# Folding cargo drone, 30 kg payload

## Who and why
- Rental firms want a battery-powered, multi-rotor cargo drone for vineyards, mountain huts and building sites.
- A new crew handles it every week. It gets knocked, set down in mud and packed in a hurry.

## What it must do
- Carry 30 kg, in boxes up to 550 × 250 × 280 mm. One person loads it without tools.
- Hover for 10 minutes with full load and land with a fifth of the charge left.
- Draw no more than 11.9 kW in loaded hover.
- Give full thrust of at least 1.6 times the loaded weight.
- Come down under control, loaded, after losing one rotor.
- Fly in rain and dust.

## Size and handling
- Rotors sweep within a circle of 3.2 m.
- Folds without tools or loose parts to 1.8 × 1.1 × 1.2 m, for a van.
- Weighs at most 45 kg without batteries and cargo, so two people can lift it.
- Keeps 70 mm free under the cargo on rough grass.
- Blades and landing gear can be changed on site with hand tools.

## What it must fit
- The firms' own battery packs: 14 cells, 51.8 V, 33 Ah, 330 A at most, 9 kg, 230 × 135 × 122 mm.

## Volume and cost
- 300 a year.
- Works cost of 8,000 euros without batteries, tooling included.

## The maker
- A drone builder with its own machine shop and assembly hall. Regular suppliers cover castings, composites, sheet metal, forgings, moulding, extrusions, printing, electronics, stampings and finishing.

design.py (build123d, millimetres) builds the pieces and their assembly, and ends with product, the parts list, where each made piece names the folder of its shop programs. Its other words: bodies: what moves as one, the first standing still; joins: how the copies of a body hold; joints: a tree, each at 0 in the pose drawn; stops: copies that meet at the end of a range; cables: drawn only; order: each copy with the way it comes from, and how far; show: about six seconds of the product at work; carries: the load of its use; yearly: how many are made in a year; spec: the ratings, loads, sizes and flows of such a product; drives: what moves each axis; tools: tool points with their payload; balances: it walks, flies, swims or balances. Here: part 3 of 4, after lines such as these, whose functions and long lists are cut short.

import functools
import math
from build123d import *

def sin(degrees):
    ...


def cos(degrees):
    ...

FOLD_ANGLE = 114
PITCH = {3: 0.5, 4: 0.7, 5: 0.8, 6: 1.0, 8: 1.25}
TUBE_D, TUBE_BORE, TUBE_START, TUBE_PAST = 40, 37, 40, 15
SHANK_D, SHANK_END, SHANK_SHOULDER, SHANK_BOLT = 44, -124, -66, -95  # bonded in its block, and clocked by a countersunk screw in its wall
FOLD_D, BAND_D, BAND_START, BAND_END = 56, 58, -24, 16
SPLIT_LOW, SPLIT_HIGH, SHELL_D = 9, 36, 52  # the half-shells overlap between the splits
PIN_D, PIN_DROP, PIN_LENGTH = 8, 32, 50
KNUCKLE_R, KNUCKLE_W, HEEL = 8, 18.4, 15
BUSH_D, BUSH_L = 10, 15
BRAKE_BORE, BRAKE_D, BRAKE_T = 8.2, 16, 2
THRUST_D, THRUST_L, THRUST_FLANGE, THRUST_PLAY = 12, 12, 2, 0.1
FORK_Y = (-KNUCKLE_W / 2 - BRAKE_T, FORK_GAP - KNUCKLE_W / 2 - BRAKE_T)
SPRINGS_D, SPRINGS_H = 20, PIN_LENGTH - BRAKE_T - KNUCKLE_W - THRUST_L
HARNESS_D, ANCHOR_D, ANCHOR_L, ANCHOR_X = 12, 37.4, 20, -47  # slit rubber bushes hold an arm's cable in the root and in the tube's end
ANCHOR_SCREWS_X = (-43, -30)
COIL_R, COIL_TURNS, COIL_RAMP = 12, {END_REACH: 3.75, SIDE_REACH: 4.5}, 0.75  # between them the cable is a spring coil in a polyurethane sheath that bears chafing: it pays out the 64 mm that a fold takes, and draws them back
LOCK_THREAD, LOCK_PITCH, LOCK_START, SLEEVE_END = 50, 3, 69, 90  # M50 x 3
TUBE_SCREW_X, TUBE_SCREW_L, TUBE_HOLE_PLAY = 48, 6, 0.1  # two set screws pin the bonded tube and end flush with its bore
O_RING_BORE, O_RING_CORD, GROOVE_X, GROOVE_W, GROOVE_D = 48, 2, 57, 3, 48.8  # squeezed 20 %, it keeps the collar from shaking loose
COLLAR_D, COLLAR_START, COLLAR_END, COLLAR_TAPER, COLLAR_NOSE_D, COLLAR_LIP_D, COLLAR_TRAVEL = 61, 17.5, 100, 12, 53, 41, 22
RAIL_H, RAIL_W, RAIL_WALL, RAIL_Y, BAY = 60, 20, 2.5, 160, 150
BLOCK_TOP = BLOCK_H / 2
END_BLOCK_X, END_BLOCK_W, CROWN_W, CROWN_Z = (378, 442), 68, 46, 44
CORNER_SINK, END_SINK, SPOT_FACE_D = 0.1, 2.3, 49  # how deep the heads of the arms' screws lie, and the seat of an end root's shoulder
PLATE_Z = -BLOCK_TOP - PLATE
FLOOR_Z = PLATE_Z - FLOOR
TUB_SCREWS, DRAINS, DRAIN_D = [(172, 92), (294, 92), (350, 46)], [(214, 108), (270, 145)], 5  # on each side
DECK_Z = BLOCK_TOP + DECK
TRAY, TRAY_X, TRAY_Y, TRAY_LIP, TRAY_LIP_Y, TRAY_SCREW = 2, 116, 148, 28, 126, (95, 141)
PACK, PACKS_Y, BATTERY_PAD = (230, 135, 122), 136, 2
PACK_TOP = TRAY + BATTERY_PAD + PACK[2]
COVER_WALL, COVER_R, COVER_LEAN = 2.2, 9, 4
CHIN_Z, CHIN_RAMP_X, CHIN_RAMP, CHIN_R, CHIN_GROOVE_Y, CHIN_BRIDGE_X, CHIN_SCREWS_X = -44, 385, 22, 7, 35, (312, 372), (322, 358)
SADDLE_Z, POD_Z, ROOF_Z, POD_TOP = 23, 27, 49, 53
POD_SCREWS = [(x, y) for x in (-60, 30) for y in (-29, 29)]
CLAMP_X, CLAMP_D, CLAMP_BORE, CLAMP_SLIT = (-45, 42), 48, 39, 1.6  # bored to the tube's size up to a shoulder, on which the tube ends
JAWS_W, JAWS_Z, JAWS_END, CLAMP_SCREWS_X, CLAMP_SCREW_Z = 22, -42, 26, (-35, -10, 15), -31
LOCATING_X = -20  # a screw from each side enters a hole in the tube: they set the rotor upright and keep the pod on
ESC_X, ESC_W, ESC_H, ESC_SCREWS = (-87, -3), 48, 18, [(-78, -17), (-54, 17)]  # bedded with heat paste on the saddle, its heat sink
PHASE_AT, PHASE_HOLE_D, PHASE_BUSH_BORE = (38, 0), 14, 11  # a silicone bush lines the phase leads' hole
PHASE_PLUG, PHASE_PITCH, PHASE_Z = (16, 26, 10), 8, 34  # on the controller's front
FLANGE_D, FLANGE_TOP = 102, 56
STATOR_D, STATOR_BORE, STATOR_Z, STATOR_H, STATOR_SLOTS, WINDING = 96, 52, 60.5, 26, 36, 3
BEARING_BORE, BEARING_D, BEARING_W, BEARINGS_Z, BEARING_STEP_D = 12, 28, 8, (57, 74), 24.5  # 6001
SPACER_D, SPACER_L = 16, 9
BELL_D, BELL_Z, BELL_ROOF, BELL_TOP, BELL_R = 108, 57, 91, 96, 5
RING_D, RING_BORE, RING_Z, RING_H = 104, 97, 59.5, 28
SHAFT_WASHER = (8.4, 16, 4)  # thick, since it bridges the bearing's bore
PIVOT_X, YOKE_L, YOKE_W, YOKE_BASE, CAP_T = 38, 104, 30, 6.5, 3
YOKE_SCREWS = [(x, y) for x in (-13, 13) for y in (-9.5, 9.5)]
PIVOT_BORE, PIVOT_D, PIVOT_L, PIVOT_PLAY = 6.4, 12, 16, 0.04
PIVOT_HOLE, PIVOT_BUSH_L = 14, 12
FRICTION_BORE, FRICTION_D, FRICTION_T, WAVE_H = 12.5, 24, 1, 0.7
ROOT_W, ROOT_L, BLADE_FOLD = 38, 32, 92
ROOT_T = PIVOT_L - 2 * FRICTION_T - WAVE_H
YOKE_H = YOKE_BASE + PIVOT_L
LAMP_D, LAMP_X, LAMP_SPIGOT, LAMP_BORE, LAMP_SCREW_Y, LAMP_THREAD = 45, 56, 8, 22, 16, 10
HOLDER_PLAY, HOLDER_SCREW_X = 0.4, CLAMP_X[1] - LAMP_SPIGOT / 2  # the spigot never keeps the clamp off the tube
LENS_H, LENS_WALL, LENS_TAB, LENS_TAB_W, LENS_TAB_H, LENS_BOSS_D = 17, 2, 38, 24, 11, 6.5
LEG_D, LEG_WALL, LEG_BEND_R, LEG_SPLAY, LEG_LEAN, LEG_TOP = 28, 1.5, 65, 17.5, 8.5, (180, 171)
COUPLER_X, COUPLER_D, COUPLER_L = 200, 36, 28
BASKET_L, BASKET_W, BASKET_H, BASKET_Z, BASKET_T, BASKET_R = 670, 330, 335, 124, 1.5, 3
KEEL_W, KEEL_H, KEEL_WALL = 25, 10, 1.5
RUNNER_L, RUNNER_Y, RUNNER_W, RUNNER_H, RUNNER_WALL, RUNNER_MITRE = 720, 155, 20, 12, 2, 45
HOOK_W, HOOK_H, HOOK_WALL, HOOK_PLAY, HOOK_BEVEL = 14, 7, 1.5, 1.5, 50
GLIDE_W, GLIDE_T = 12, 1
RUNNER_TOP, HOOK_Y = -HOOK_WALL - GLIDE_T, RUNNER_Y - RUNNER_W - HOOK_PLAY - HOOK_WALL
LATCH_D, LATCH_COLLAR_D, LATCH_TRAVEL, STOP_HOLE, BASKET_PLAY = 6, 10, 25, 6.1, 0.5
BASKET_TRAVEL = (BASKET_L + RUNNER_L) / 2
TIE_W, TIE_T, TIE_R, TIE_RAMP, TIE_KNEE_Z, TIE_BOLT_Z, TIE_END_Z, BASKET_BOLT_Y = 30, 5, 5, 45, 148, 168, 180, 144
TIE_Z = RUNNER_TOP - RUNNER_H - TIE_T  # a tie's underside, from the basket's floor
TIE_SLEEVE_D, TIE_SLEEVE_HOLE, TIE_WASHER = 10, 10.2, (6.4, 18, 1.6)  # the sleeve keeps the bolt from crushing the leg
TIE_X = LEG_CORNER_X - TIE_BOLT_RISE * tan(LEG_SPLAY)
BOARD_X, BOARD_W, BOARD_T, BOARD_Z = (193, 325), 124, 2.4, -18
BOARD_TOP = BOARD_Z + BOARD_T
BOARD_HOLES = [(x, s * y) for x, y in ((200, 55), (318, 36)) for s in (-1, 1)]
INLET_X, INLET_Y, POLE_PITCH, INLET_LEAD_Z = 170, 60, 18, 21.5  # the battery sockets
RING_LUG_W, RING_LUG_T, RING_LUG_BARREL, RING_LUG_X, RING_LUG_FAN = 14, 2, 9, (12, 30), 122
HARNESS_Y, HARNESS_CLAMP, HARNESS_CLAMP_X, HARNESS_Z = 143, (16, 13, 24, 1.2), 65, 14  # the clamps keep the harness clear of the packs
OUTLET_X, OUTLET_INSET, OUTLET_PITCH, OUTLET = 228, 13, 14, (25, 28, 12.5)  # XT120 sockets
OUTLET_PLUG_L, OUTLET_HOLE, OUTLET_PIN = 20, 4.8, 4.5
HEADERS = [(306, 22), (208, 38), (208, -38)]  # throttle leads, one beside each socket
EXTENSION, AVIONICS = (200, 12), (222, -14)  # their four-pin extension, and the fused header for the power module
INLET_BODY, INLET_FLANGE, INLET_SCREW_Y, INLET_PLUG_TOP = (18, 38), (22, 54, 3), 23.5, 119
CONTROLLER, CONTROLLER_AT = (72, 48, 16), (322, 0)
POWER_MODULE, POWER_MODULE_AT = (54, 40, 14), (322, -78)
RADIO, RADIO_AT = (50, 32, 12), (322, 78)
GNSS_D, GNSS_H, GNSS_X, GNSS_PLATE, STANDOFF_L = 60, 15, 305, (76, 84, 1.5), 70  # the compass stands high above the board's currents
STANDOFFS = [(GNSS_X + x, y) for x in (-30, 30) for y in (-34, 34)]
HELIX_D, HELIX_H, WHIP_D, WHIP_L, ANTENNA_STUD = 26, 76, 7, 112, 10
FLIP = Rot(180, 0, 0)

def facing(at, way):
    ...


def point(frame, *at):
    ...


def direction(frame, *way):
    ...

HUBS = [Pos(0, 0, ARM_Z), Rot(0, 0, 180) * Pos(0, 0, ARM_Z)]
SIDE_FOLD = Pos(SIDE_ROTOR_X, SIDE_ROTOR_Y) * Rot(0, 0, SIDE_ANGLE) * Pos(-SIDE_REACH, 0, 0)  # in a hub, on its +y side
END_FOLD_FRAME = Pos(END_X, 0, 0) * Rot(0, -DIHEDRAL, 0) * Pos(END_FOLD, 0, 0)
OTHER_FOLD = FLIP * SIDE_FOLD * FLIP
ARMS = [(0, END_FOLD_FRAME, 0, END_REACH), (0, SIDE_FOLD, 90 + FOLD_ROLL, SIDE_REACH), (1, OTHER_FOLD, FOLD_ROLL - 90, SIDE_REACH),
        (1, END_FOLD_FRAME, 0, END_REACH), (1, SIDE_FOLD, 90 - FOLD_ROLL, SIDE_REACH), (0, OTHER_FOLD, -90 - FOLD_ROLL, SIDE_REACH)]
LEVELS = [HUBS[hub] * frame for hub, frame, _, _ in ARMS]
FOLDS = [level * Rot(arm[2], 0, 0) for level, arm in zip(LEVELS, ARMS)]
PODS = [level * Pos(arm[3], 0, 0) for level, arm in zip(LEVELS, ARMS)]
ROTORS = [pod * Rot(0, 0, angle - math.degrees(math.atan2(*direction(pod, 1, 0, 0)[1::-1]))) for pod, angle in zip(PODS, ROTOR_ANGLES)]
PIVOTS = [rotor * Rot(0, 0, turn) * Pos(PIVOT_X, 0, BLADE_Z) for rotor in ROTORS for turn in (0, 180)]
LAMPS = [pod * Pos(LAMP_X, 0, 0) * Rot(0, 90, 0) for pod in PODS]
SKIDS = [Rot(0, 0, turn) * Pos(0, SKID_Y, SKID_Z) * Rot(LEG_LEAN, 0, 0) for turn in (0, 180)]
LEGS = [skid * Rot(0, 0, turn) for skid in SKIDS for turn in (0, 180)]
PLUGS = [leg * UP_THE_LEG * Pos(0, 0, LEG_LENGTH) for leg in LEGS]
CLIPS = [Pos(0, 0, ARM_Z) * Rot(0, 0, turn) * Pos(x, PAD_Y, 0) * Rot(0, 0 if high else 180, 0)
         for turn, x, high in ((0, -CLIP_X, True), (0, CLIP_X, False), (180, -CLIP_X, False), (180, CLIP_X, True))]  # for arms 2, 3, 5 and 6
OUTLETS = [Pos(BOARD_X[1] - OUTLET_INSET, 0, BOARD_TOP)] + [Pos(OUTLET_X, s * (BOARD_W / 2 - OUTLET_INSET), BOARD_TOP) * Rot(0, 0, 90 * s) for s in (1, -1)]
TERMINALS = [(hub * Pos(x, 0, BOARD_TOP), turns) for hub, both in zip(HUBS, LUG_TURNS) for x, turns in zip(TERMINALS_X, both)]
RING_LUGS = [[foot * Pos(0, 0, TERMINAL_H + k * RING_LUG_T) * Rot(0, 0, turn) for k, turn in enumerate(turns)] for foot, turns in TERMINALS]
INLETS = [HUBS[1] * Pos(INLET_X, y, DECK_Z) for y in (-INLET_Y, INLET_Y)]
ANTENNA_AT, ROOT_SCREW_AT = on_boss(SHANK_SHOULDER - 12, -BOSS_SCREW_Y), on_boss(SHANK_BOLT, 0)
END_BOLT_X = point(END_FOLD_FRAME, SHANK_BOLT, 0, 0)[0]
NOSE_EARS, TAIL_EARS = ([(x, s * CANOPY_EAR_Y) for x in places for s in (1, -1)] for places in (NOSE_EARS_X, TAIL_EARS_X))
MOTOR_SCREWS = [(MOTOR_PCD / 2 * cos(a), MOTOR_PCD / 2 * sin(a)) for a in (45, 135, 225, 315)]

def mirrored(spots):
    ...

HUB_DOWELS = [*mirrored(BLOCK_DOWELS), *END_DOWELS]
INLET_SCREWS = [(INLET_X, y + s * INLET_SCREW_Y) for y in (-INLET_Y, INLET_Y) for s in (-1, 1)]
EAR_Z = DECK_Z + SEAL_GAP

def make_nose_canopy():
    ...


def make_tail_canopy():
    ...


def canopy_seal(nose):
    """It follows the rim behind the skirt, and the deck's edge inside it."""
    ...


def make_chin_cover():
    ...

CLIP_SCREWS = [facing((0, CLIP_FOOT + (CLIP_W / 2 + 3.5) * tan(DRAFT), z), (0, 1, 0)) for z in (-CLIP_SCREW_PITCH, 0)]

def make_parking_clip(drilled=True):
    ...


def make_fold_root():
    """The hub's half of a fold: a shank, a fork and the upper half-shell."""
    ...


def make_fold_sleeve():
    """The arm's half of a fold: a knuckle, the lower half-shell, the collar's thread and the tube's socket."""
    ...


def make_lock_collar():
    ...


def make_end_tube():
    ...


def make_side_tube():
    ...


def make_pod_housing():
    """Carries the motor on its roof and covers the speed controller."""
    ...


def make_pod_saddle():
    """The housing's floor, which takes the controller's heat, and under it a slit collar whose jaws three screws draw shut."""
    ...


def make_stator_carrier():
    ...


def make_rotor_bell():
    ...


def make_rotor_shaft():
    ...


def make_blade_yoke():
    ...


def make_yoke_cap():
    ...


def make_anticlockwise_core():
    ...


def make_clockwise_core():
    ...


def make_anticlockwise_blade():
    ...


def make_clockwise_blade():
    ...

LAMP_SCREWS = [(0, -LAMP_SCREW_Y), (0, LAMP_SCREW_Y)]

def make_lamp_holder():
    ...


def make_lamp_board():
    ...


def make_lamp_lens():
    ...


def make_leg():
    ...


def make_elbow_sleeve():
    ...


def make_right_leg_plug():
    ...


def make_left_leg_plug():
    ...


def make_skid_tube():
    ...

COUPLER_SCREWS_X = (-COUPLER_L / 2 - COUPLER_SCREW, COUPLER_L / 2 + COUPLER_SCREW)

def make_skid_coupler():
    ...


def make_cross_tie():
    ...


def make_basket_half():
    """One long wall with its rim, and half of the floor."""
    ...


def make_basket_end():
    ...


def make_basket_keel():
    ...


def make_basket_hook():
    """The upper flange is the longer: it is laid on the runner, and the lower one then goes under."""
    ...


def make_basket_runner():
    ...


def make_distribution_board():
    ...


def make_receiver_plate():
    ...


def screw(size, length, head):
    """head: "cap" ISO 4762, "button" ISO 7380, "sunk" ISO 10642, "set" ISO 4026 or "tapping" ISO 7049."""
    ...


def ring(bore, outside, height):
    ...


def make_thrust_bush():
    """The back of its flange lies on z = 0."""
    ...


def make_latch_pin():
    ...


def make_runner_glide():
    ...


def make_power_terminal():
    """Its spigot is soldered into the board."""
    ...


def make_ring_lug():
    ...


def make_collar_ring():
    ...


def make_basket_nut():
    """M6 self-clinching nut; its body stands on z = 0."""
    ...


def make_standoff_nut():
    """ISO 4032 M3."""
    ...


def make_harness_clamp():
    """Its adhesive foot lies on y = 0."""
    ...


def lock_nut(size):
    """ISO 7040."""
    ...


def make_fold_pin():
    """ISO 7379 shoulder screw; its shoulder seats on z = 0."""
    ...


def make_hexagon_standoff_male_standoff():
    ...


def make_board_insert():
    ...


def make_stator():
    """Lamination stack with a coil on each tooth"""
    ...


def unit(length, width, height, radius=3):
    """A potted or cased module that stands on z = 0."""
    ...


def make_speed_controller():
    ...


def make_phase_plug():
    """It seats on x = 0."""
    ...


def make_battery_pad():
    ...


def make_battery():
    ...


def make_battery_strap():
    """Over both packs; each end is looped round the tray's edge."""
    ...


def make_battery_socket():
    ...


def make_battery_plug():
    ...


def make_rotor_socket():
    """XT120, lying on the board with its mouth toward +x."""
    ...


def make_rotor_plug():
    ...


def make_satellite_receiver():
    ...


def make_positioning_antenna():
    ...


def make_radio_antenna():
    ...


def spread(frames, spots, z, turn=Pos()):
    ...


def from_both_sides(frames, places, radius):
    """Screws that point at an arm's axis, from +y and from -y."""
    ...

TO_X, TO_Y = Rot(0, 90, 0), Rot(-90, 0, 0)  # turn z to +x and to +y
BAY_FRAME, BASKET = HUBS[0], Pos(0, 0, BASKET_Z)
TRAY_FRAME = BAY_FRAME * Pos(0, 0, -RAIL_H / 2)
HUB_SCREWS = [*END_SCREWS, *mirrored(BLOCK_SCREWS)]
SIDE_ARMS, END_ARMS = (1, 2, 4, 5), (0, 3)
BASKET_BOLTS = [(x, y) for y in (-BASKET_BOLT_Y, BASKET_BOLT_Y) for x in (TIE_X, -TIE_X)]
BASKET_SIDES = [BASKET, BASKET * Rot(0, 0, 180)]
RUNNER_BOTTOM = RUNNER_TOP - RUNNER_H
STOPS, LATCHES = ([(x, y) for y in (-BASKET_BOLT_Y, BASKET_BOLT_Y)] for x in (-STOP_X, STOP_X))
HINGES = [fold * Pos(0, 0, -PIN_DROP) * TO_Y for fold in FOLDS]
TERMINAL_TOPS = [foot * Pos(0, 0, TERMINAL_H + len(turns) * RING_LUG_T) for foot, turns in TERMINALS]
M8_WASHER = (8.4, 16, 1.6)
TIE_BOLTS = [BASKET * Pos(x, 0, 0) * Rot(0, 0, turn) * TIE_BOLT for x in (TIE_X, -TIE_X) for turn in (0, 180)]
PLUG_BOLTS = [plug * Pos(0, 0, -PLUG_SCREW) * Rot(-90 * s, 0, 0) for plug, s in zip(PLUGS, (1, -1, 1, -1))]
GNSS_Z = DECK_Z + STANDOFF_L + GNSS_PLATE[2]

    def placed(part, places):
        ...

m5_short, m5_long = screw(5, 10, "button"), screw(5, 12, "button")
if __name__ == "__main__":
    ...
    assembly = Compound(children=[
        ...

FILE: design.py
        *placed(make_harness_clamp(), spread(HUBS, [(x, RAIL_Y - RAIL_W / 2) for x in (HARNESS_CLAMP_X, -HARNESS_CLAMP_X)], HARNESS_Z)),  # Harness clamp
        TRAY_FRAME * Pos(0, 0, TRAY) * make_battery_pad(),  # Battery pad-1
        *placed(make_battery(), spread([TRAY_FRAME], mirrored([(0, PACKS_Y - PACK[1] / 2)]), TRAY + BATTERY_PAD)),  # Battery
        TRAY_FRAME * make_battery_strap(),  # Battery strap-1
        *placed(make_battery_socket(), INLETS),  # Battery socket
        *placed(screw(3, 6, "button"), spread(HUBS[1:], INLET_SCREWS, DECK_Z + INLET_FLANGE[2])),  # Socket screw
        *placed(make_battery_plug(), INLETS),  # Battery plug
        *placed(make_board_insert(), spread(HUBS, BOARD_HOLES, BOARD_Z)),  # Board insert
        *placed(make_distribution_board(), [hub * Pos(0, 0, BOARD_Z) for hub in HUBS]),  # Distribution board
        *placed(ring(3.2, 7, 0.5), spread(HUBS, BOARD_HOLES, BOARD_TOP)),  # Board washer
        *placed(screw(3, 8, "cap"), spread(HUBS, BOARD_HOLES, BOARD_TOP + 0.5)),  # Board screw
        *placed(make_power_terminal(), [foot for foot, _ in TERMINALS]),  # Power terminal
        *placed(make_ring_lug(), [lug for stack in RING_LUGS for lug in stack]),  # Ring lug
        *placed(ring(*M8_WASHER), TERMINAL_TOPS),  # Terminal washer
        *placed(screw(8, 16, "button"), [top * Pos(0, 0, M8_WASHER[2]) for top in TERMINAL_TOPS]),  # Terminal screw
        *placed(make_rotor_socket(), [hub * outlet for hub in HUBS for outlet in OUTLETS]),  # Rotor socket
        *placed(make_rotor_plug(), [hub * outlet for hub in HUBS for outlet in OUTLETS]),  # Rotor plug
        HUBS[0] * Pos(*CONTROLLER_AT, DECK_Z) * unit(*CONTROLLER),  # Flight controller-1
        HUBS[0] * Pos(*POWER_MODULE_AT, DECK_Z) * unit(*POWER_MODULE),  # Power module-1
        HUBS[0] * Pos(*RADIO_AT, DECK_Z) * unit(*RADIO),  # Radio receiver-1
        *placed(make_hexagon_standoff_male_standoff(), spread(HUBS[:1], STANDOFFS, DECK_Z)),  # Standoff
        *placed(make_standoff_nut(), spread(HUBS[:1], STANDOFFS, BLOCK_TOP, FLIP)),  # Standoff nut
        HUBS[0] * Pos(GNSS_X, 0, DECK_Z + STANDOFF_L) * make_receiver_plate(),  # Receiver plate-1
        *placed(screw(3, 6, "button"), spread(HUBS[:1], STANDOFFS, GNSS_Z)),  # Plate screw
        HUBS[0] * Pos(GNSS_X, 0, GNSS_Z) * make_satellite_receiver(),  # Satellite receiver-1
        *placed(make_positioning_antenna(), spread(HUBS[:1], mirrored([ANTENNA_AT]), DECK_Z)),  # Positioning antenna
        *placed(make_radio_antenna(), spread(HUBS[:1], mirrored([ANTENNA_AT]), PLATE_Z, FLIP)),  # Radio antenna
        HUBS[0] * Pos(0, 0, DECK_Z) * canopy_seal(True),  # Nose seal-1
        HUBS[1] * Pos(0, 0, DECK_Z) * canopy_seal(False),  # Tail seal-1
        HUBS[0] * make_nose_canopy(),  # Nose canopy-1
        HUBS[1] * make_tail_canopy(),  # Tail canopy-1
        *placed(screw(3, 10, "button"), spread(HUBS[:1], NOSE_EARS, EAR_Z + COVER_WALL) + spread(HUBS[1:], TAIL_EARS, EAR_Z + COVER_WALL)),  # Canopy screw
        *placed(make_chin_cover(), HUBS),  # Chin cover
        *placed(screw(2.9, 9.5, "tapping"), spread(HUBS, [(x, 0) for x in CHIN_SCREWS_X], FLOOR_Z - COVER_WALL, FLIP)),  # Chin screw
        *placed(make_parking_clip(), CLIPS),  # Parking clip
        *placed(m5_long, [clip * place for clip in CLIPS for place in CLIP_SCREWS]),  # Clip screw
        *placed(make_leg(), LEGS),  # Leg
        *placed(make_elbow_sleeve(), LEGS),  # Elbow sleeve
        *placed(make_right_leg_plug(), PLUGS[0::2]),  # Right leg plug
        *placed(make_left_leg_plug(), PLUGS[1::2]),  # Left leg plug
        *placed(screw(5, 35, "button"), [bolt * Pos(0, 0, LEG_D / 2) for bolt in PLUG_BOLTS]),  # Plug bolt
        *placed(lock_nut(5), [bolt * FLIP * Pos(0, 0, LEG_D / 2) for bolt in PLUG_BOLTS]),  # Plug nut
        *placed(screw(8, 70, "cap"), spread(HUBS, mirrored([LEG_TOP]), BLOCK_TOP)),  # Leg screw
        *placed(make_skid_tube(), SKIDS),  # Skid tube
        *placed(make_skid_coupler(), [leg * Pos(COUPLER_X, 0, 0) for leg in LEGS]),  # Skid coupler
        *placed(screw(4, 8, "button"), spread(LEGS, [(COUPLER_X + x, 0) for x in COUPLER_SCREWS_X], LEG_D / 2)),  # Skid screw
        *placed(make_cross_tie(), spread([BASKET], [(TIE_X, 0), (-TIE_X, 0)], 0)),  # Cross tie
        *placed(ring(TIE_WASHER[0], TIE_SLEEVE_D, LEG_D), [bolt * FLIP for bolt in TIE_BOLTS]),  # Tie sleeve
        *placed(screw(6, 45, "button"), [bolt * Pos(0, 0, TIE_T) for bolt in TIE_BOLTS]),  # Tie bolt
        *placed(ring(*TIE_WASHER), [bolt * FLIP * Pos(0, 0, LEG_D) for bolt in TIE_BOLTS] + spread([BASKET], BASKET_BOLTS, TIE_Z, FLIP)),  # Tie washer
        *placed(lock_nut(6), [bolt * FLIP * Pos(0, 0, LEG_D + TIE_WASHER[2]) for bolt in TIE_BOLTS]),  # Tie nut
        *placed(make_basket_half(), BASKET_SIDES),  # Basket half
        *placed(make_basket_end(), [BASKET * Rot(0, 0, turn) * Pos(0, BASKET_L / 2, 0) * Rot(90, 0, 0) for turn in (-90, 90)]),  # Basket end
        BASKET * Pos(0, 0, -KEEL_H / 2) * make_basket_keel(),  # Basket keel-1
        *placed(make_basket_hook(), spread(BASKET_SIDES, [(0, HOOK_Y)], -HOOK_H / 2, TO_Y)),  # Basket hook
        *placed(make_basket_runner(), spread(BASKET_SIDES, [(0, -RUNNER_Y)], RUNNER_TOP - RUNNER_H / 2, TO_Y)),  # Basket runner
        *placed(make_runner_glide(), spread(BASKET_SIDES, [(0, RUNNER_W - GLIDE_W / 2 - RUNNER_Y)], RUNNER_TOP)),  # Runner glide
        *placed(make_basket_nut(), spread([BASKET], BASKET_BOLTS, RUNNER_BOTTOM + RUNNER_WALL)),  # Basket nut
        *placed(screw(6, 12, "button"), spread([BASKET], BASKET_BOLTS, TIE_Z - TIE_WASHER[2], FLIP)),  # Basket screw
        *placed(screw(6, 20, "cap"), spread([BASKET], STOPS, RUNNER_BOTTOM, FLIP)),  # Stop screw
        *placed(lock_nut(6), spread([BASKET], STOPS, RUNNER_BOTTOM + RUNNER_WALL)),  # Stop nut
        *placed(make_latch_pin(), spread([BASKET], LATCHES, RUNNER_BOTTOM, FLIP)),  # Latch pin
        *placed(make_fold_root(), FOLDS),  # Fold root
        *placed(screw(5, 12, "sunk"), spread(HUBS, [(END_BOLT_X, 0)], CROWN_Z - END_SINK)),  # End arm screw
        *placed(screw(5, 10, "sunk"), [LEVELS[k] * Pos(SHANK_BOLT, 0, BLOCK_TOP - CORNER_SINK) for k in SIDE_ARMS]),  # Side arm bolt
        *placed(ring(HARNESS_D, ANCHOR_D, ANCHOR_L), [at * TO_X for fold, pod in zip(FOLDS, PODS) for at in (fold * Pos(ANCHOR_X, 0, 0), pod * Pos(LOCATING_X - ANCHOR_L / 2, 0, 0))]),  # Lead anchor
        *placed(screw(4, 12, "button"), from_both_sides(FOLDS, ANCHOR_SCREWS_X, FOLD_D / 2)),  # Anchor screw
        *placed(make_fold_pin(), [hinge * Pos(0, 0, FORK_Y[0]) for hinge in HINGES]),  # Fold pin
        *placed(ring(BRAKE_BORE, BRAKE_D, BRAKE_T), [hinge * Pos(0, 0, FORK_Y[0]) for hinge in HINGES]),  # Brake washer
        *placed(make_thrust_bush(), [hinge * Pos(0, 0, KNUCKLE_W / 2 + THRUST_FLANGE) * FLIP for hinge in HINGES]),  # Thrust bush
        *placed(ring(BRAKE_BORE, SPRINGS_D, SPRINGS_H), [hinge * Pos(0, 0, KNUCKLE_W / 2 + THRUST_L) for hinge in HINGES]),  # Disc springs
        *placed(make_fold_sleeve(), FOLDS),  # Fold sleeve
        *placed(ring(PIN_D, BUSH_D, BUSH_L), [hinge * Pos(0, 0, -BUSH_L / 2) for hinge in HINGES]),  # Fold bush
        *placed(make_collar_ring(), [fold * Pos(GROOVE_X + GROOVE_W / 2, 0, 0) * TO_X for fold in FOLDS]),  # Collar ring
        *placed(make_lock_collar(), FOLDS),  # Lock collar
        *placed(make_end_tube(), [FOLDS[k] for k in END_ARMS]),  # End tube
        *placed(make_side_tube(), [FOLDS[k] for k in SIDE_ARMS]),  # Side tube
        *placed(screw(5, TUBE_SCREW_L, "set"), from_both_sides(FOLDS, [TUBE_SCREW_X], TUBE_BORE / 2 + TUBE_SCREW_L)),  # Tube screw
        *placed(make_pod_saddle(), PODS),  # Pod saddle
        *placed(screw(4, 20, "cap"), [pod * facing((x, -JAWS_W / 2, CLAMP_SCREW_Z), (0, -1, 0)) for pod in PODS for x in CLAMP_SCREWS_X]),  # Clamp screw
        *placed(screw(4, 8, "button"), from_both_sides(PODS, [LOCATING_X], CLAMP_D / 2)),  # Locating screw
        *placed(make_pod_housing(), PODS),  # Pod housing
        *placed(screw(4, 12, "cap"), spread(PODS, POD_SCREWS, SADDLE_Z, FLIP)),  # Housing screw
        *placed(make_speed_controller(), [pod * Pos(0, 0, POD_Z) for pod in PODS]),  # Speed controller
        *placed(screw(3, 8, "button"), spread(PODS, ESC_SCREWS, SADDLE_Z, FLIP)),  # Controller screw
        *placed(make_phase_plug(), spread(PODS, [(ESC_X[1], 0)], PHASE_Z)),  # Phase plug
        *placed(make_stator_carrier(), PODS),  # Stator carrier
        *placed(screw(4, 12, "button"), spread(PODS, MOTOR_SCREWS, ROOF_Z, FLIP)),  # Motor screw
        *placed(ring(PHASE_BUSH_BORE, PHASE_HOLE_D + 0.4, FLANGE_TOP - ROOF_Z), spread(PODS, [PHASE_AT], ROOF_Z)),  # Lead bush
        *placed(make_stator(), [pod * Pos(0, 0, STATOR_Z) for pod in PODS]),  # Stator
        *placed(ring(17.4, BEARING_D, BEARING_W), [pod * Pos(0, 0, z) for pod in PODS for z in BEARINGS_Z]),  # Bearing outer ring
        *placed(ring(BEARING_BORE, 17.1, BEARING_W), [pod * Pos(0, 0, z) for pod in PODS for z in BEARINGS_Z]),  # Bearing inner ring
        *placed(ring(BEARING_BORE + 0.1, SPACER_D, SPACER_L), [pod * Pos(0, 0, z + BEARING_W) for pod in PODS for z in BEARINGS_Z]),  # Shaft spacer
        *placed(make_rotor_bell(), ROTORS),  # Rotor bell
        *placed(ring(RING_BORE, RING_D, RING_H), [rotor * Pos(0, 0, RING_Z) for rotor in ROTORS]),  # Magnet ring
        *placed(make_rotor_shaft(), ROTORS),  # Rotor shaft
        *placed(ring(*SHAFT_WASHER), [rotor * Pos(0, 0, BEARINGS_Z[0] - SHAFT_WASHER[2]) for rotor in ROTORS]),  # Shaft washer
        *placed(screw(8, 20, "button"), [rotor * Pos(0, 0, BEARINGS_Z[0] - SHAFT_WASHER[2]) * FLIP for rotor in ROTORS]),  # Shaft screw
        *placed(make_blade_yoke(), [rotor * Pos(0, 0, BELL_TOP) for rotor in ROTORS]),  # Blade yoke
        *placed(make_yoke_cap(), [rotor * Pos(0, 0, BELL_TOP + YOKE_H) for rotor in ROTORS]),  # Yoke cap
        *placed(screw(4, 30, "button"), spread(ROTORS, YOKE_SCREWS, BELL_TOP + YOKE_H + CAP_T)),  # Yoke screw
        *placed(make_anticlockwise_blade(), [p for k, p in enumerate(PIVOTS) if k % 4 < 2]),  # Anticlockwise blade
        *placed(make_clockwise_blade(), [p for k, p in enumerate(PIVOTS) if k % 4 >= 2]),  # Clockwise blade
        *placed(make_anticlockwise_core(), [p for k, p in enumerate(PIVOTS) if k % 4 < 2]),  # Anticlockwise core
        *placed(make_clockwise_core(), [p for k, p in enumerate(PIVOTS) if k % 4 >= 2]),  # Clockwise core
        *placed(ring(PIVOT_D, PIVOT_HOLE, PIVOT_BUSH_L), [pivot * Pos(0, 0, -PIVOT_BUSH_L / 2) for pivot in PIVOTS]),  # Blade bush

        *placed(ring(FRICTION_BORE, FRICTION_D, FRICTION_T), [pivot * Pos(0, 0, z) for pivot in PIVOTS for z in (-ROOT_T / 2 - FRICTION_T, ROOT_T / 2)]),  # Friction washer
        *placed(ring(FRICTION_BORE, FRICTION_D, WAVE_H), [pivot * Pos(0, 0, ROOT_T / 2 + FRICTION_T) for pivot in PIVOTS]),  # Wave washer
        *placed(ring(PIVOT_BORE, PIVOT_D - PIVOT_PLAY, PIVOT_L), [pivot * Pos(0, 0, -ROOT_T / 2 - FRICTION_T) for pivot in PIVOTS]),  # Pivot sleeve
        *placed(screw(6, 25, "button"), [pivot * Pos(0, 0, ROOT_T / 2 + FRICTION_T + WAVE_H + CAP_T) for pivot in PIVOTS]),  # Blade screw
        *placed(make_lamp_holder(), LAMPS),  # Lamp holder
        *placed(screw(3, 12, "button"), [pod * facing((HOLDER_SCREW_X, -CLAMP_D / 2, 0), (0, -1, 0)) for pod in PODS]),  # Holder screw
        *placed(make_lamp_board(), LAMPS),  # Lamp board
        *placed(make_lamp_lens(), LAMPS),  # Lamp lens
        *placed(screw(3, 25, "cap"), spread(LAMPS, LAMP_SCREWS, LENS_H)),  # Lens screw
    ])


# ================================================================ the product
BLACK, DARK, RED = "#262626 plastic", "#343434 paint", "#e3191c plastic"
ANODISED, STEEL = "#2f2f2f anodised", "stainless steel"
SIX = range(6)
X, Y, Z = Vector(1, 0, 0), Vector(0, 1, 0), Vector(0, 0, 1)


def made(name, material, finish, **more):
    return {name: {"folder": name.lower().replace(" ", "_"), "material": material, "finish": finish, **more}}


def standard(finish, **sizes):
    return {name.replace("_", " "): {"bought": size, "finish": finish} for name, size in sizes.items()}


def sold(name, bought, material, finish, grams, **more):
    return {name: {"bought": bought, "material": material, "finish": finish, "grams": grams, **more}}


def thread(male, size, start, end, pitch=None):
    return {"male": male, "d": size, "pitch": pitch or PITCH[size], "from": start, "to": end}


def of(name, k, count=1):
    """The copies of a piece in the k-th set of count."""
    return [f"{name}-{k * count + n + 1}" for n in range(count)]


def one(name, k):
    return f"{name}-{k + 1}"


def tube_of(k):
    return one("End tube", END_ARMS.index(k)) if k in END_ARMS else one("Side tube", SIDE_ARMS.index(k))


def blades_of(k, piece="blade"):
    return of(f"Clockwise {piece}" if k % 2 else f"Anticlockwise {piece}", k // 2, 2)


def plug_of(k):
    return one("Left leg plug" if k % 2 else "Right leg plug", k // 2)


def put(names, way=None, travel=40, **more):
    return {"put": [names] if isinstance(names, str) else names, **({"from": tuple(way), "travel": travel} if way else {}), **more}


def way(frame, axis):
    return direction(frame, *axis)


def blade_sets(k):
    """Each of a rotor's blades with its core and its bush."""
    return list(zip(blades_of(k), blades_of(k, "core"), of("Blade bush", k, 2)))


def arm_bodies(k):
    fixed = [tube_of(k), one("Lead anchor", 2 * k + 1)]
    fixed += [one(name, k) for name in ("Fold sleeve", "Fold bush", "Collar ring", "Holder screw", "Pod saddle", "Pod housing", "Speed controller", "Phase plug", "Stator carrier", "Lead bush", "Stator", "Lamp holder", "Lamp board", "Lamp lens")]
    fixed += [copy for name, count in (("Tube screw", 2), ("Clamp screw", 3), ("Locating screw", 2), ("Housing screw", 4), ("Controller screw", 2), ("Motor screw", 4), ("Bearing outer ring", 2), ("Lens screw", 2)) for copy in of(name, k, count)]
    turning = [one(name, k) for name in ("Rotor bell", "Magnet ring", "Rotor shaft", "Shaft washer", "Shaft screw", "Blade yoke", "Yoke cap")]
    turning += [copy for name, count in (("Bearing inner ring", 2), ("Shaft spacer", 2), ("Yoke screw", 4), ("Friction washer", 4), ("Wave washer", 2), ("Pivot sleeve", 2), ("Blade screw", 2)) for copy in of(name, k, count)]
    return {f"arm {k + 1}": fixed, f"collar {k + 1}": [one("Lock collar", k)], f"rotor {k + 1}": turning, **{f"blade {k + 1}{side}": list(copies) for side, copies in zip("ab", blade_sets(k))}}


def block_of(k):
    hub, frame = ARMS[k][:2]
    return one("End block", hub) if k in END_ARMS else one("Corner block", 2 * hub + (frame is OTHER_FOLD))


def dowels_of(h):
    """The dowels of each of a hub's blocks."""
    dowels = of("Hub dowel", h, len(HUB_DOWELS))
    return {one("Corner block", 2 * h): dowels[0:4:2], one("Corner block", 2 * h + 1): dowels[1:4:2], one("End block", h): dowels[4:]}


def arm_joins(k):
    pairs = [("Fold bush", "Fold sleeve", "press"), ("Collar ring", "Fold sleeve", "press"), ("Lead bush", "Pod housing", "press"), ("Phase plug", "Speed controller", "press"),
             ("Stator", "Stator carrier", "glue"), ("Magnet ring", "Rotor bell", "glue"), ("Rotor shaft", "Rotor bell", "press")]
    joins = [[one(a, k), one(b, k), how] for a, b, how in pairs]
    joins += [[one("Fold root", k), block_of(k), "glue"], [tube_of(k), one("Fold sleeve", k), "glue"], [tube_of(k), one("Pod saddle", k), "clamp"]]  # the bonds are of structural epoxy
    joins += [[anchor, seat, "press"] for anchor, seat in zip(of("Lead anchor", k, 2), (one("Fold root", k), tube_of(k)))]
    joins += [join for skin, core, bush in blade_sets(k) for join in ([skin, core, "overmould"], [bush, core, "press"])]
    return joins + [[copy, one(seat, k), "press"] for name, seat in (("Bearing outer ring", "Stator carrier"), ("Bearing inner ring", "Rotor shaft")) for copy in of(name, k, 2)]


UNLOCKED = COLLAR_TRAVEL / LOCK_PITCH * 360


def stowed(k):
    """Both blades of a side rotor lie together along its arm, pointing away from the hub."""
    swing = math.copysign(BLADE_FOLD - 2, Vector(way(ROTORS[k], Y)).dot(Vector(way(PODS[k], X))))
    return {f"blade {k + 1}a": swing, f"blade {k + 1}b": -swing} if k in SIDE_ARMS else {}


def arm_joints(k):
    n, fold = k + 1, FOLDS[k]
    joints = [{"name": f"fold {n}", "type": "hinge", "on": "frame", "moves": f"arm {n}", "at": point(fold, 0, 0, -PIN_DROP), "axis": way(fold, Y), "range": [0, FOLD_ANGLE],
               "after": {f"lock {n}": UNLOCKED, **stowed(k)}, "holds_by": [one("Lock collar", k), one("Fold root", k)]},  # folded, side arms rest in their clips and end arms hang
              {"name": f"lock {n}", "type": "screw", "on": f"arm {n}", "moves": f"collar {n}", "at": point(fold, 0, 0, 0), "axis": way(fold, X), "pitch": LOCK_PITCH, "range": [0, UNLOCKED],
               "comes_out": True, "holds_by": [one("Collar ring", k), one("Lock collar", k)]},  # off its thread, the collar stays on the tube
              {"name": f"rotor {n}", "type": "hinge", "on": f"arm {n}", "moves": f"rotor {n}", "at": point(PODS[k], 0, 0, STATOR_Z), "axis": way(PODS[k], Z)}]
    return joints + [{"name": f"blade {n}{side}", "type": "hinge", "on": f"rotor {n}", "moves": f"blade {n}{side}", "at": point(PIVOTS[2 * k + i], 0, 0, 0), "axis": way(PODS[k], Z),
                      "range": [-BLADE_FOLD, BLADE_FOLD], "holds_by": [one("Friction washer", 4 * k + 2 * i + 1), blades_of(k)[i]]} for i, side in enumerate("ab")]


def arm_stops(k):
    stops = [{"joint": f"fold {k + 1}", "at": at, "between": [one("Fold sleeve", k), one("Fold root", k)]} for at in (0, FOLD_ANGLE)]
    stops += [{"joint": f"lock {k + 1}", "at": 0, "between": [one("Lock collar", k), one("Fold root", k)]}]
    return stops + [{"joint": f"blade {k + 1}{side}", "at": at, "between": [copy, one("Blade yoke", k)]} for side, copy in zip("ab", blades_of(k)) for at in (-BLADE_FOLD, BLADE_FOLD)]


BASKET_JOINTS = [*({"name": f"latch {k + 1}", "type": "slide", "on": "frame", "moves": f"latch {k + 1}", "at": point(BASKET, *at, RUNNER_BOTTOM), "axis": tuple(-Z), "range": [0, LATCH_TRAVEL], "comes_out": True,
                    "holds_by": [one("Latch pin", k), one("Basket runner", k)]} for k, at in enumerate(LATCHES)),
                 {"name": "basket", "type": "slide", "on": "frame", "moves": "basket", "at": point(BASKET, 0, 0, 0), "axis": tuple(X), "range": [-BASKET_PLAY, BASKET_TRAVEL], "comes_out": True,
                  "after": {"latch 1": LATCH_TRAVEL, "latch 2": LATCH_TRAVEL}, "holds_by": ["Latch pin-1", "Basket end-1"]}]


# ---------------------------------------------------------------- order of assembly
def hub_steps(h):
    screws = of("Floor screw", h, len(HUB_SCREWS)) + (of("Floor screw", len(HUB_SCREWS), 2) if h else [])
    blocks = [step for block, dowels in dowels_of(h).items() for step in ({"group": f"dowelled {block}", "steps": [put(block), put(dowels, -Z, 15)]}, put(f"@dowelled {block}", Z, 80))]
    board = [put(one("Distribution board", h)), put(of("Rotor socket", h, 3), Z, 20), put(of("Power terminal", h, 2), Z, 20)]
    return [put(one("Hub tub", h)), put(of("Board insert", h, 4), Z, 15), put(one("Hub plate", h), Z, 80), put(of("Tub screw", h, 2 * len(TUB_SCREWS)), Z, 70), *blocks, put(screws, -Z, 25),
            {"group": f"board {h + 1}", "steps": board}, put(f"@board {h + 1}", Z, 70), put(of("Board washer", h, 4), Z, 60), put(of("Board screw", h, 4), Z, 60)]


def skid_steps(g):
    steps = [put(one("Skid tube", g))]
    for k in (2 * g, 2 * g + 1):
        leg = [put(one("Leg", k)), put(one("Elbow sleeve", k), along=one("Leg", k)), put(plug_of(k), way(PLUGS[k], Z), 60),
               put(one("Plug bolt", k), way(PLUG_BOLTS[k], Z), 45), put(one("Plug nut", k), way(PLUG_BOLTS[k], -Z), 15)]
        steps += [put(one("Skid coupler", k), way(LEGS[k], X), 40), {"group": f"leg {k + 1}", "steps": leg}, put(f"@leg {k + 1}", way(LEGS[k], X), 40), put(of("Skid screw", k, 2), way(LEGS[k], Z), 15)]
    return [{"group": f"skid frame {g + 1}", "steps": steps}, put(f"@skid frame {g + 1}", -Z, 40)]


def screwed_in(name, k, count, side, travel):
    """Screws that come in turn from one side and from the other."""
    return [put(of(name, k, count)[n::2], Vector(side) * s, travel) for n, s in enumerate((1, -1))]


def arm_steps(k):
    n, out, side, up, down, flank = k + 1, way(FOLDS[k], X), way(FOLDS[k], Y), way(PODS[k], Z), way(PODS[k], -Z), way(PODS[k], -Y)
    bearing = lambda i: [one("Bearing outer ring", 2 * k + i), one("Bearing inner ring", 2 * k + i)]
    bell = [put(one("Rotor bell", k)), put(one("Magnet ring", k), down, 35), put(one("Rotor shaft", k), up, 45), put(one("Shaft spacer", 2 * k + 1), down, 40)]
    # The controller is plugged to the motor in the open housing; the saddle then closes it.
    pod = [put(one("Stator carrier", k)), put(bearing(0), down, 20), put(one("Shaft spacer", 2 * k), up, 25), put(bearing(1), up, 20), put(one("Stator", k), up, 30),
           {"group": f"bell {n}", "steps": bell}, put(f"@bell {n}", up, 45), put(one("Shaft washer", k), down, 15), put(one("Shaft screw", k), down, 35),
           put(one("Pod housing", k), down, 20), put(of("Motor screw", k, 4), down, 45), put(one("Lead bush", k), down, 40),
           put(one("Speed controller", k), down, 25), put(one("Phase plug", k), path=[tuple(Vector(out) * 10), tuple(Vector(down) * 25)]),
           put(one("Pod saddle", k), down, 30), put(of("Controller screw", k, 2), down, 35), put(of("Housing screw", k, 4), down, 70)]
    lamp = [put(one("Lamp holder", k)), put(one("Lamp board", k), out, 15), put(one("Lamp lens", k), out, 25), put(of("Lens screw", k, 2), out, 35)]
    arm = [put(one("Fold sleeve", k)), put(one("Fold bush", k), side, 30), put(one("Collar ring", k), out, 40), put(tube_of(k), out, 60), *screwed_in("Tube screw", k, 2, side, 20)]
    root_screw = one("End arm screw", END_ARMS.index(k)) if k in END_ARMS else one("Side arm bolt", SIDE_ARMS.index(k))
    return [put(one("Fold root", k), out, 80), put(root_screw, Z, 25), put(one("Lead anchor", 2 * k), out, 90), *screwed_in("Anchor screw", k, 4, side, 20),
            put(one("Thrust bush", k), path=[tuple(Vector(side) * -THRUST_L), tuple(Vector(out) * 50)]), put(one("Brake washer", k), out, 50),
            {"group": f"arm {n}", "steps": arm}, put(f"@arm {n}", out, 60), put(one("Disc springs", k), side, 20), put(one("Fold pin", k), side, 75), put(one("Lock collar", k), out, ARMS[k][3] + 20),
            put(one("Lead anchor", 2 * k + 1), out, 60), {"group": f"pod {n}", "steps": pod}, put(f"@pod {n}", out, 120), *screwed_in("Locating screw", k, 2, way(PODS[k], Y), 20),
            {"group": f"lamp {n}", "steps": lamp}, put(f"@lamp {n}", out, 30), put(of("Clamp screw", k, 3), flank, 35), put(one("Holder screw", k), flank, 30)]


def propeller_steps(k):
    """Blades are paired by their moment about the pivot to 10 g mm, and each rotor is then spun and trimmed with putty in its bell to ISO 21940 G 6.3"""
    up, washers = way(PODS[k], Z), of("Friction washer", k, 4)
    blades = [step for skin, core, bush in blade_sets(k) for step in ({"group": f"bushed {skin}", "steps": [put(core), put(skin, up, 20), put(bush, up, 20)]}, put(f"@bushed {skin}", up, 30))]
    return [put(one("Blade yoke", k), up, 25), put(of("Pivot sleeve", k, 2), up, 25), put(washers[0::2], up, 25), *blades, put(washers[1::2], up, 15),
            put(of("Wave washer", k, 2), up, 15), put(one("Yoke cap", k), up, 15), put(of("Yoke screw", k, 4), up, 40), put(of("Blade screw", k, 2), up, 35)]


def runner_steps(k):
    inward = Y * (1, -1)[k]
    runner = [put(one("Basket runner", k)), put(of("Basket nut", k, 2), path=[(0, 0, 1.5), tuple(inward * 20)]), put(one("Runner glide", k), Z, 10),
              put(one("Stop nut", k), inward, 20), put(one("Stop screw", k), -Z, 30)]
    return [{"group": f"runner {k + 1}", "steps": runner}, put(f"@runner {k + 1}", Z, 30)]


def terminal_steps(h):
    return [put(of("Terminal washer", h, 2), Z, 60), put(of("Terminal screw", h, 2), Z, 60)]


def assembly_order():
    basket = [put("Basket keel-1"), put("Basket half-1", Y, 60), put("Basket half-2", -Y, 60), put("Basket end-1", X, 30), put("Basket end-2", -X, 30), put(of("Basket hook", 0, 2), -Z, 20)]
    nose_deck = [put("Nose deck-1"), put(["Flight controller-1", "Power module-1", "Radio receiver-1"], Z, 30), put(of("Standoff", 0, 4), Z, 30), put(of("Standoff nut", 0, 4), -Z, 15),
                 put("Receiver plate-1", Z, 20), put(of("Plate screw", 0, 4), Z, 20), put("Satellite receiver-1", Z, 25), put("Nose seal-1", Z, 100)]
    tail_deck = [put("Tail deck-1"), put(of("Battery socket", 0, 2), Z, 25), put(of("Socket screw", 0, 4), Z, 25), put("Tail seal-1", Z, 25)]
    link_lugs, battery_lugs = [one("Ring lug", n) for n in (0, 1, 2, 5)], [one("Ring lug", n) for n in (3, 4, 6, 7)]
    return [*hub_steps(0), put(of("Bay rail", 0, 2), -X, 70), {"group": "tail hub", "steps": hub_steps(1)}, put("@tail hub", -X, 70),
            put(of("Rail screw", 0, 8), Z, 20), put(of("Rail screw", 2, 4), -Z, 20), put(of("Tray bar", 0, 2), -Z, 30), put(of("Bar screw", 0, 4), -Z, 40),
            put("Battery tray-1", Z, 70), put(of("Tray screw", 0, 4), Z, 70), put(of("Harness clamp", 0, 2), -Y, 20), put(of("Harness clamp", 1, 2), Y, 20),
            *skid_steps(0), *skid_steps(1), put(of("Leg screw", 0, 4), Z, 80), *(put(one("Tie sleeve", k), way(bolt, -Z), 35) for k, bolt in enumerate(TIE_BOLTS)),
            put("Cross tie-1", X, 60), put("Cross tie-2", -X, 60),
            *(step for k, bolt in enumerate(TIE_BOLTS) for step in (put(one("Tie bolt", k), way(bolt, Z), 50), put(one("Tie washer", k), way(bolt, -Z), 15), put(one("Tie nut", k), way(bolt, -Z), 15))),
            *(step for k in SIX for step in arm_steps(k)),
            *(put(one("Rotor plug", 3 * h + i), path=[tuple(Vector(way(hub * outlet, X)) * 11), (0, 0, 60)]) for h, hub in enumerate(HUBS) for i, outlet in enumerate(OUTLETS)),
            put(link_lugs, Z, 60), *terminal_steps(0), {"group": "nose deck", "steps": nose_deck}, put("@nose deck", Z, 30), {"group": "tail deck", "steps": tail_deck}, put("@tail deck", Z, 40),
            *(put(lug, path=[(0, 0, 15), (-20, 0, 0), (0, 0, 40)]) for lug in battery_lugs), *terminal_steps(1),
            put(of("Deck screw", 0, 2 * len(HUB_SCREWS) + 2), Z, 30), put(of("Positioning antenna", 0, 2), Z, 25), put(of("Radio antenna", 0, 2), -Z, 15),
            *(step for k, clip in enumerate(CLIPS) for step in (put(one("Parking clip", k), way(clip, Y), 30), put(of("Clip screw", k, 2), way(clip, Y), 40))),
            put(["Nose canopy-1", "Tail canopy-1"], Z, 140), put(of("Canopy screw", 0, 8), Z, 20),
            put(of("Chin cover", 0, 2), -Z, 40), put(of("Chin screw", 0, 4), -Z, 20),
            *runner_steps(0), *runner_steps(1), put(of("Tie washer", 1, 4), -Z, 15), put(of("Basket screw", 0, 4), -Z, 20),
            {"group": "basket", "steps": basket}, put("@basket", X, BASKET_TRAVEL + 50), put(of("Latch pin", 0, 2), -Z, LATCH_TRAVEL),
            put("Battery pad-1", Z, 70), put(of("Battery", 0, 2), Z, 100), put("Battery strap-1", in_place="wound"), put(of("Battery plug", 0, 2), Z, 25),
            *(step for k in SIX for step in propeller_steps(k))]


# ---------------------------------------------------------------- wiring
PLUS, MINUS, SIGNAL = "#c4161c rubber", "black rubber", "#d8d8d8 plastic"
CORES = [(5, PLUS, (-2.55, -1.2)), (5, MINUS, (2.55, -1.2)), (3, SIGNAL, (0, 2.2))]  # of an arm's cable: size, colour and place in its sheath


def via(frame, at, heading, body="frame"):
    return [body, point(frame, *at), direction(frame, *heading)]


def cable(d, finish, *stations):
    return {"d": d, "finish": finish, "through": list(stations)}


def sheathed(k, y=0, z=0):
    """The way of an arm's cable from anchor to anchor, or of a core at y and z in it."""
    level, pod, arm, reach = LEVELS[k], PODS[k], f"arm {k + 1}", ARMS[k][3]
    start, end = SPLIT_HIGH, reach + LOCATING_X - ANCHOR_L / 2
    quarters = round(4 * COIL_TURNS[reach])
    step = (end - start) / quarters
    radii, coil = [COIL_R * min(1, min(n, quarters - n) / 4 / COIL_RAMP) for n in range(quarters + 1)], []
    for n, r in enumerate(radii):
        angle, swell = 90 * n, (radii[n + 1] - radii[n - 1]) / 2 if r else 0
        around = r * math.radians(90)
        coil.append(via(level, (start + n * step, y + r * cos(angle), z + r * sin(angle)), (step, swell * cos(angle) - around * sin(angle), swell * sin(angle) + around * cos(angle)), arm))
    return [via(level, (ANCHOR_X, y, z), X), via(level, (ANCHOR_X + ANCHOR_L, y, z), X), *coil, via(pod, (LOCATING_X + ANCHOR_L / 2, y, z), X, arm)]


def arm_cables(k):
    hub, level, pod, arm = HUBS[ARMS[k][0]], LEVELS[k], PODS[k], f"arm {k + 1}"
    i = [END_FOLD_FRAME, SIDE_FOLD, OTHER_FOLD].index(ARMS[k][1])
    header, aside, high = hub * Pos(*HEADERS[i], BOARD_TOP) * Rot(0, 0, (0, 90, -90)[i]), PHASE_PLUG[1] / 2 + 3.5, PHASE_Z + 7

    def up_to_controller(y0, z0, y1, z1):
        x, r = TUBE_PAST - 1, (z1 - z0) / 2
        return [via(pod, (x, y0, z0), (r, (y1 - y0) / 4, 0), arm), via(pod, (x + r, (y0 + y1) / 2, z0 + r), (0, (y1 - y0) / 3, r), arm), via(pod, (x, y1, z1), -X, arm), via(pod, (ESC_X[1], y1, z1), -X, arm)]

    leads = [cable(HARNESS_D, MINUS, *sheathed(k))]
    for (d, finish, core), s in zip(CORES, (-1, 1, 0)):
        if s:
            first = [via(hub * OUTLETS[i], (OUTLET[0] + OUTLET_PLUG_L, s * OUTLET_PITCH / 2, OUTLET[2] / 2), X), via(level, (SHANK_END, 6 * s, -10), X + Z * 0.2)]
            last = up_to_controller(3 * s, 0, aside * s, PHASE_Z)
        else:
            first = [via(header, (0, 0, 0), Z), via(header, (14, 0, 14), X), via(level, (SHANK_END, 0, 4), X)]
            last = up_to_controller(10, 7, aside + 5, high)
        leads.append(cable(d, finish, *first, *sheathed(k, *core), *last))
    for n, angle in enumerate((240, 0, 120)):
        x, y, start = PHASE_AT[0] + 2.9 * cos(angle), PHASE_AT[1] + 2.9 * sin(angle), (n - 1) * PHASE_PITCH
        leads.append(cable(5, MINUS, via(pod, (ESC_X[1] + PHASE_PLUG[0], start, PHASE_Z), X, arm), via(pod, (x - ROOF_Z + PHASE_Z, start * 0.8, PHASE_Z), X, arm), via(pod, (x, y, ROOF_Z), Z, arm), via(pod, (x, y, STATOR_Z - WINDING), Z, arm)))
    return leads + [cable(2.4, SIGNAL, via(pod, (ESC_X[1], -aside - 3, high), X, arm), via(pod, (14, -aside - 3, high), X, arm), via(pod, (29, -17.5, 26), -Z, arm), via(pod, (24, -14, 9), -Z, arm),
                          via(pod, (33, -7.5, -3), X + Y * 0.4, arm), via(pod, (LAMP_X, -3, 0), X, arm))]


def at_lug(lug, way=1):
    """A cable's end in a lug's barrel; way is 1 where it leaves, and -1 where it arrives."""
    return via(lug, (RING_LUG_X[1], 0, RING_LUG_BARREL / 2), X * way)


def body_cables():
    nose, tail = HUBS
    leads = []
    for n, s in ((1, 1), (2, -1)):
        for pole, lugs, bend, finish in zip((s * (INLET_Y + POLE_PITCH / 2), s * (INLET_Y - POLE_PITCH / 2)), RING_LUGS[2:], (228, 200), (PLUS, MINUS)):
            leads += [cable(8, finish, via(tail, (INLET_X, pole, INLET_PLUG_TOP), Z - X), via(tail, (INLET_X - 24, pole, INLET_PLUG_TOP + 10), -X), via(tail, (PACK[0] / 2 - 16, pole, PACK_TOP - RAIL_H / 2), -X - Z)),
                      cable(8, finish, via(tail, (INLET_X + INLET_BODY[0] / 2, pole, INLET_LEAD_Z), X), via(tail, (bend, pole, INLET_LEAD_Z - 4), X - Z * 0.3), at_lug(lugs[n], -1))]
    low, high = HARNESS_Z - 6.4, HARNESS_Z + 1.8
    along_rail = lambda z: [via(tail, (180, -121, z), -Y - X * 0.9), via(tail, (140, -HARNESS_Y, z), -X), via(nose, (140, HARNESS_Y, z), X), via(nose, (180, 121, z), X * 0.9 - Y),
                            via(nose, (224, 72, z), X * 0.7 - Y)]  # plus and minus lie together up to their lugs, so that their fields cancel at the compass
    leads += [cable(8, PLUS, at_lug(RING_LUGS[2][0]), via(tail, (288, -78, 10), -X - Y * 0.5), via(tail, (220, -98, high), -X - Y * 0.2), *along_rail(high), at_lug(RING_LUGS[0][0], -1)),
              cable(8, MINUS, at_lug(RING_LUGS[3][0]), via(tail, (194, -36, low), -Y), *along_rail(low), at_lug(RING_LUGS[1][0], -1))]
    on_deck = lambda at, size, y: (at[0] - size[0] / 2, at[1] + y, DECK_Z + 8)
    leads += [cable(4, SIGNAL, via(tail, (*EXTENSION, BOARD_TOP), Z), via(tail, (197, 34, 7), Y), via(tail, (184, 112, HARNESS_Z), Y - X * 0.4), via(tail, (140, HARNESS_Y, HARNESS_Z), -X),
                    via(nose, (140, -HARNESS_Y, HARNESS_Z), X), via(nose, (176, -110, HARNESS_Z), Y + X * 0.4), via(nose, (200, -30, DECK_Z - 4), X + Y + Z * 0.4), via(nose, (250, -4, DECK_Z + 8), X),
                    via(nose, on_deck(CONTROLLER_AT, CONTROLLER, -4), X)),
              cable(4, SIGNAL, via(nose, (*EXTENSION, BOARD_TOP), Z), via(nose, (*EXTENSION, DECK_Z - 20), Z), via(nose, (230, 8, DECK_Z + 8), X), via(nose, on_deck(CONTROLLER_AT, CONTROLLER, 8), X))]
    leads += [cable(3, finish, via(nose, (AVIONICS[0] + off, AVIONICS[1], BOARD_TOP), Z), via(nose, (236 + off, -44, DECK_Z - 4), Z - Y + X * 0.5), via(nose, (262, -72 + off, DECK_Z + 8), X - Y * 0.4),
                    via(nose, on_deck(POWER_MODULE_AT, POWER_MODULE, off), X)) for off, finish in ((2, PLUS), (-2, MINUS))]
    for at, size, s in ((POWER_MODULE_AT, POWER_MODULE, -1), (RADIO_AT, RADIO, 1)):
        leads += [cable(2, finish, via(nose, (at[0] + x, at[1] - s * size[1] / 2, DECK_Z + 7), -Y * s), via(nose, (at[0] + x, s * CONTROLLER[1] / 2, DECK_Z + 7), -Y * s))
                  for x, finish in ((-14, PLUS), (-11, MINUS), (-8, SIGNAL))]
    front = CONTROLLER_AT[0] + CONTROLLER[0] / 2
    leads.append(cable(3, MINUS, via(nose, (GNSS_X + GNSS_D / 2, 0, GNSS_Z + 4), X), via(nose, (front - 6, 0, GNSS_Z + 3), X), via(nose, (front + 14, 0, DECK_Z + 27), -Z), via(nose, (front, 0, DECK_Z + 9), -X)))
    for s in (1, -1):
        x, y = ANTENNA_AT
        leads += [cable(2, MINUS, via(nose, (x, s * (y - HELIX_D / 2), DECK_Z + 3), -Y * s), via(nose, (x, s * 128, DECK_Z + 1.5), -Y * s), via(nose, (x, s * 112, DECK_Z + 1.5), -Y * s), via(nose, (256, s * 50, GNSS_Z - 12), Z - Y * s), via(nose, (GNSS_X - GNSS_D / 2 + 1, s * 8, GNSS_Z + 5), X)),
                  cable(2, MINUS, via(nose, (x + 5.5, s * y, PLATE_Z - 8), X), via(nose, (274, s * (y - 6), PLATE_Z + 6), Z), via(nose, (278, s * (y - 12), BLOCK_TOP), Z), via(nose, (270, s * 150, DECK_Z + 2), -Y * s), via(nose, (270, s * 128, DECK_Z + 1.5), -Y * s),
                        via(nose, (270, s * 112, DECK_Z + 1.5), -Y * s), *([] if s > 0 else [via(nose, (264.5, -78, DECK_Z + 16), Y), via(nose, (264.5, 40, DECK_Z + 16), Y)]), via(nose, on_deck(RADIO_AT, RADIO, 8 * s), X))]
    return leads


SPIN = {f"rotor {k + 1}": -1 if k % 2 else 1 for k in SIX}  # neighbours turn opposite ways and carry blades of opposite hand, so that their torques cancel
BEARING = "BEARING 6001"  # sealed, C3 play; the outer rings go in with retaining compound
MOTOR = "frameless outrunner motor kit 9626, 100 KV, 36 slots, 42 poles, 58.8 V 120 A"

product = {
    "name": "Six-rotor cargo drone, 30 kg",
    "yearly": 300,
    "balances": True,
    # Sheet pieces that are too large to tumble are deburred by hand before coating
    "pieces": {
        **made("Hub tub", "PA6-GF30", BLACK),
        **made("Hub plate", "aluminium 6061-T6", ANODISED),
        **made("Corner block", "aluminium 6061-T6", ANODISED),
        **made("End block", "aluminium 6061-T6", ANODISED),
        **made("Nose deck", "aluminium 6061-T6", ANODISED),
        **made("Tail deck", "aluminium 6061-T6", ANODISED),
        **made("Bay rail", "aluminium 6063-T6", DARK),
        **made("Tray bar", "aluminium 6063-T6", DARK),
        **made("Battery tray", "aluminium 5052-H32", "#5c5c5c paint"),
        **made("Nose canopy", "PC-ABS", RED),  # the three covers are of a light-stable grade
        **made("Tail canopy", "PC-ABS", RED),
        **made("Chin cover", "PC-ABS", "#3c3c3c plastic"),
        **made("Parking clip", "TPU", BLACK),  # a hard grade, 64 Shore D; the folded tube springs its jaws aside, and they hold it with 60 N
        **made("Fold root", "aluminium 6061-T6", ANODISED),
        **made("Fold sleeve", "aluminium 6061-T6", ANODISED, threads=[thread(True, LOCK_THREAD, (LOCK_START, 0, 0), (SLEEVE_END, 0, 0), LOCK_PITCH)]),
        **made("Lock collar", "aluminium 6061-T6", ANODISED, threads=[thread(False, LOCK_THREAD, (LOCK_START + 1, 0, 0), (SLEEVE_END, 0, 0), LOCK_PITCH)]),
        **made("Pod housing", "aluminium 6061-T6", ANODISED),
        **made("Pod saddle", "aluminium 6063-T6", ANODISED),
        **made("Stator carrier", "aluminium 6061-T6", ANODISED),
        **made("Rotor bell", "aluminium 6061-T6", ANODISED),
        **made("Rotor shaft", "stainless steel 303", STEEL),
        **made("Blade yoke", "aluminium 6061-T6", ANODISED),
        **made("Yoke cap", "aluminium 6061-T6", ANODISED),
        **made("Anticlockwise blade", "PA66-GF50", "#2e2e2e plastic"),
        **made("Clockwise blade", "PA66-GF50", "#2e2e2e plastic"),
        **made("Lamp holder", "aluminium 6061-T6", ANODISED),
        **made("Lamp board", "FR4", "white plastic"),
        **made("Lamp lens", "PC", "clear"),
        **made("Leg", "aluminium 6061-T6", ANODISED),
        **made("Right leg plug", "aluminium 6061-T6", ANODISED),
        **made("Left leg plug", "aluminium 6061-T6", ANODISED),
        **made("Skid tube", "aluminium 6061-T6", ANODISED),
        **made("Skid coupler", "aluminium 6061-T6", ANODISED),
        **made("Cross tie", "aluminium 5052-H32", ANODISED),
        **made("Basket half", "aluminium 5052-H32", "#474747 paint"),
        **made("Basket end", "aluminium 5052-H32", "#474747 paint"),
        **made("Basket keel", "aluminium 6063-T6", "#474747 paint"),
        **made("Basket hook", "aluminium 6063-T6", "#474747 paint"),
        **made("Basket runner", "aluminium 6063-T6", ANODISED),
        **made("Distribution board", "FR4", "black plastic"),  # conformally coated
        **made("Receiver plate", "aluminium 5052-H32", ANODISED),
        **made("Anticlockwise core", "PA66-GF50", "#2e2e2e plastic"),
        **made("Clockwise core", "PA66-GF50", "#2e2e2e plastic"),
        # Screws without a lock nut are set with threadlocker; those of the canopies, the lenses and the terminals have a nylon patch.
        **standard(STEEL, Floor_screw="ISO7380 M5x10", Deck_screw="ISO7380 M5x12", Rail_screw="ISO7380 M5x10", Bar_screw="ISO7380 M5x12", Clip_screw="ISO7380 M5x12", Socket_screw="ISO7380 M3x6",
                   Board_washer="ISO7089 M3", Board_screw="ISO4762 M3x8", Plate_screw="ISO7380 M3x6", Standoff_nut="ISO4032 M3", Canopy_screw="ISO7380 M3x10", Chin_screw="TAPPING 2.9x9.5", Tray_screw="TAPPING 4.2x9.5",
                   Tub_screw="TAPPING 2.9x9.5", Hub_dowel="ISO2338 5x8", Terminal_washer="ISO7089 M8", Terminal_screw="ISO7380 M8x16",
                   Plug_bolt="ISO7380 M5x35", Plug_nut="ISO7040 M5", Leg_screw="ISO4762 M8x70", End_arm_screw="ISO10642 M5x12", Side_arm_bolt="ISO10642 M5x10", Anchor_screw="ISO7380 M4x12",
                   Tube_screw="ISO4026 M5x6", Controller_screw="ISO7380 M3x8", Motor_screw="ISO7380 M4x12", Shaft_screw="ISO7380 M8x20", Lens_screw="ISO4762 M3x25",
                   Bearing_outer_ring=BEARING, Bearing_inner_ring=BEARING),
        **standard("blackened steel", Skid_screw="ISO7380 M4x8", Tie_bolt="ISO7380 M6x45", Tie_nut="ISO7040 M6", Basket_screw="ISO7380 M6x12", Basket_nut="CLINCH M6", Stop_screw="ISO4762 M6x20", Stop_nut="ISO7040 M6",
                   Clamp_screw="ISO4762 M4x20", Locating_screw="ISO7380 M4x8", Housing_screw="ISO4762 M4x12", Yoke_screw="ISO7380 M4x30", Blade_screw="ISO7380 M6x25", Holder_screw="ISO7380 M3x12"),
        **standard("brass", Board_insert="INSERT M3x6"),
        **standard("black rubber", Collar_ring="ORING 48x2"),
        **sold("Tie sleeve", "spacer sleeve 6.4 x 10 x 28", "aluminium", "plain aluminium", 3.5),
        **sold("Latch pin", "ball lock pin 6 x 12, stainless, with black T handle and lanyard", "stainless steel", ANODISED, 22),
        **sold("Runner glide", "self-adhesive nylon wear strip 12 x 1, 666 long", "PA6", BLACK, 9),
        **sold("Tie washer", "large washer ISO 7093 M6, 6.4 x 18 x 1.6", "steel", "blackened steel", 2.8),
        **sold("End tube", "carbon fibre tube 40 x 37, 421 long", "carbon fibre", "#4a4a4a plastic", 120),
        **sold("Side tube", "carbon fibre tube 40 x 37, 607 long", "carbon fibre", "#4a4a4a plastic", 172),
        **sold("Fold pin", "shoulder screw 8 x 50, M6, ISO 7379, 12.9", "alloy steel 12.9", "zinc steel", 27, threads=[thread(True, 6, (0, 0, -2.6), (0, 0, -11))]),
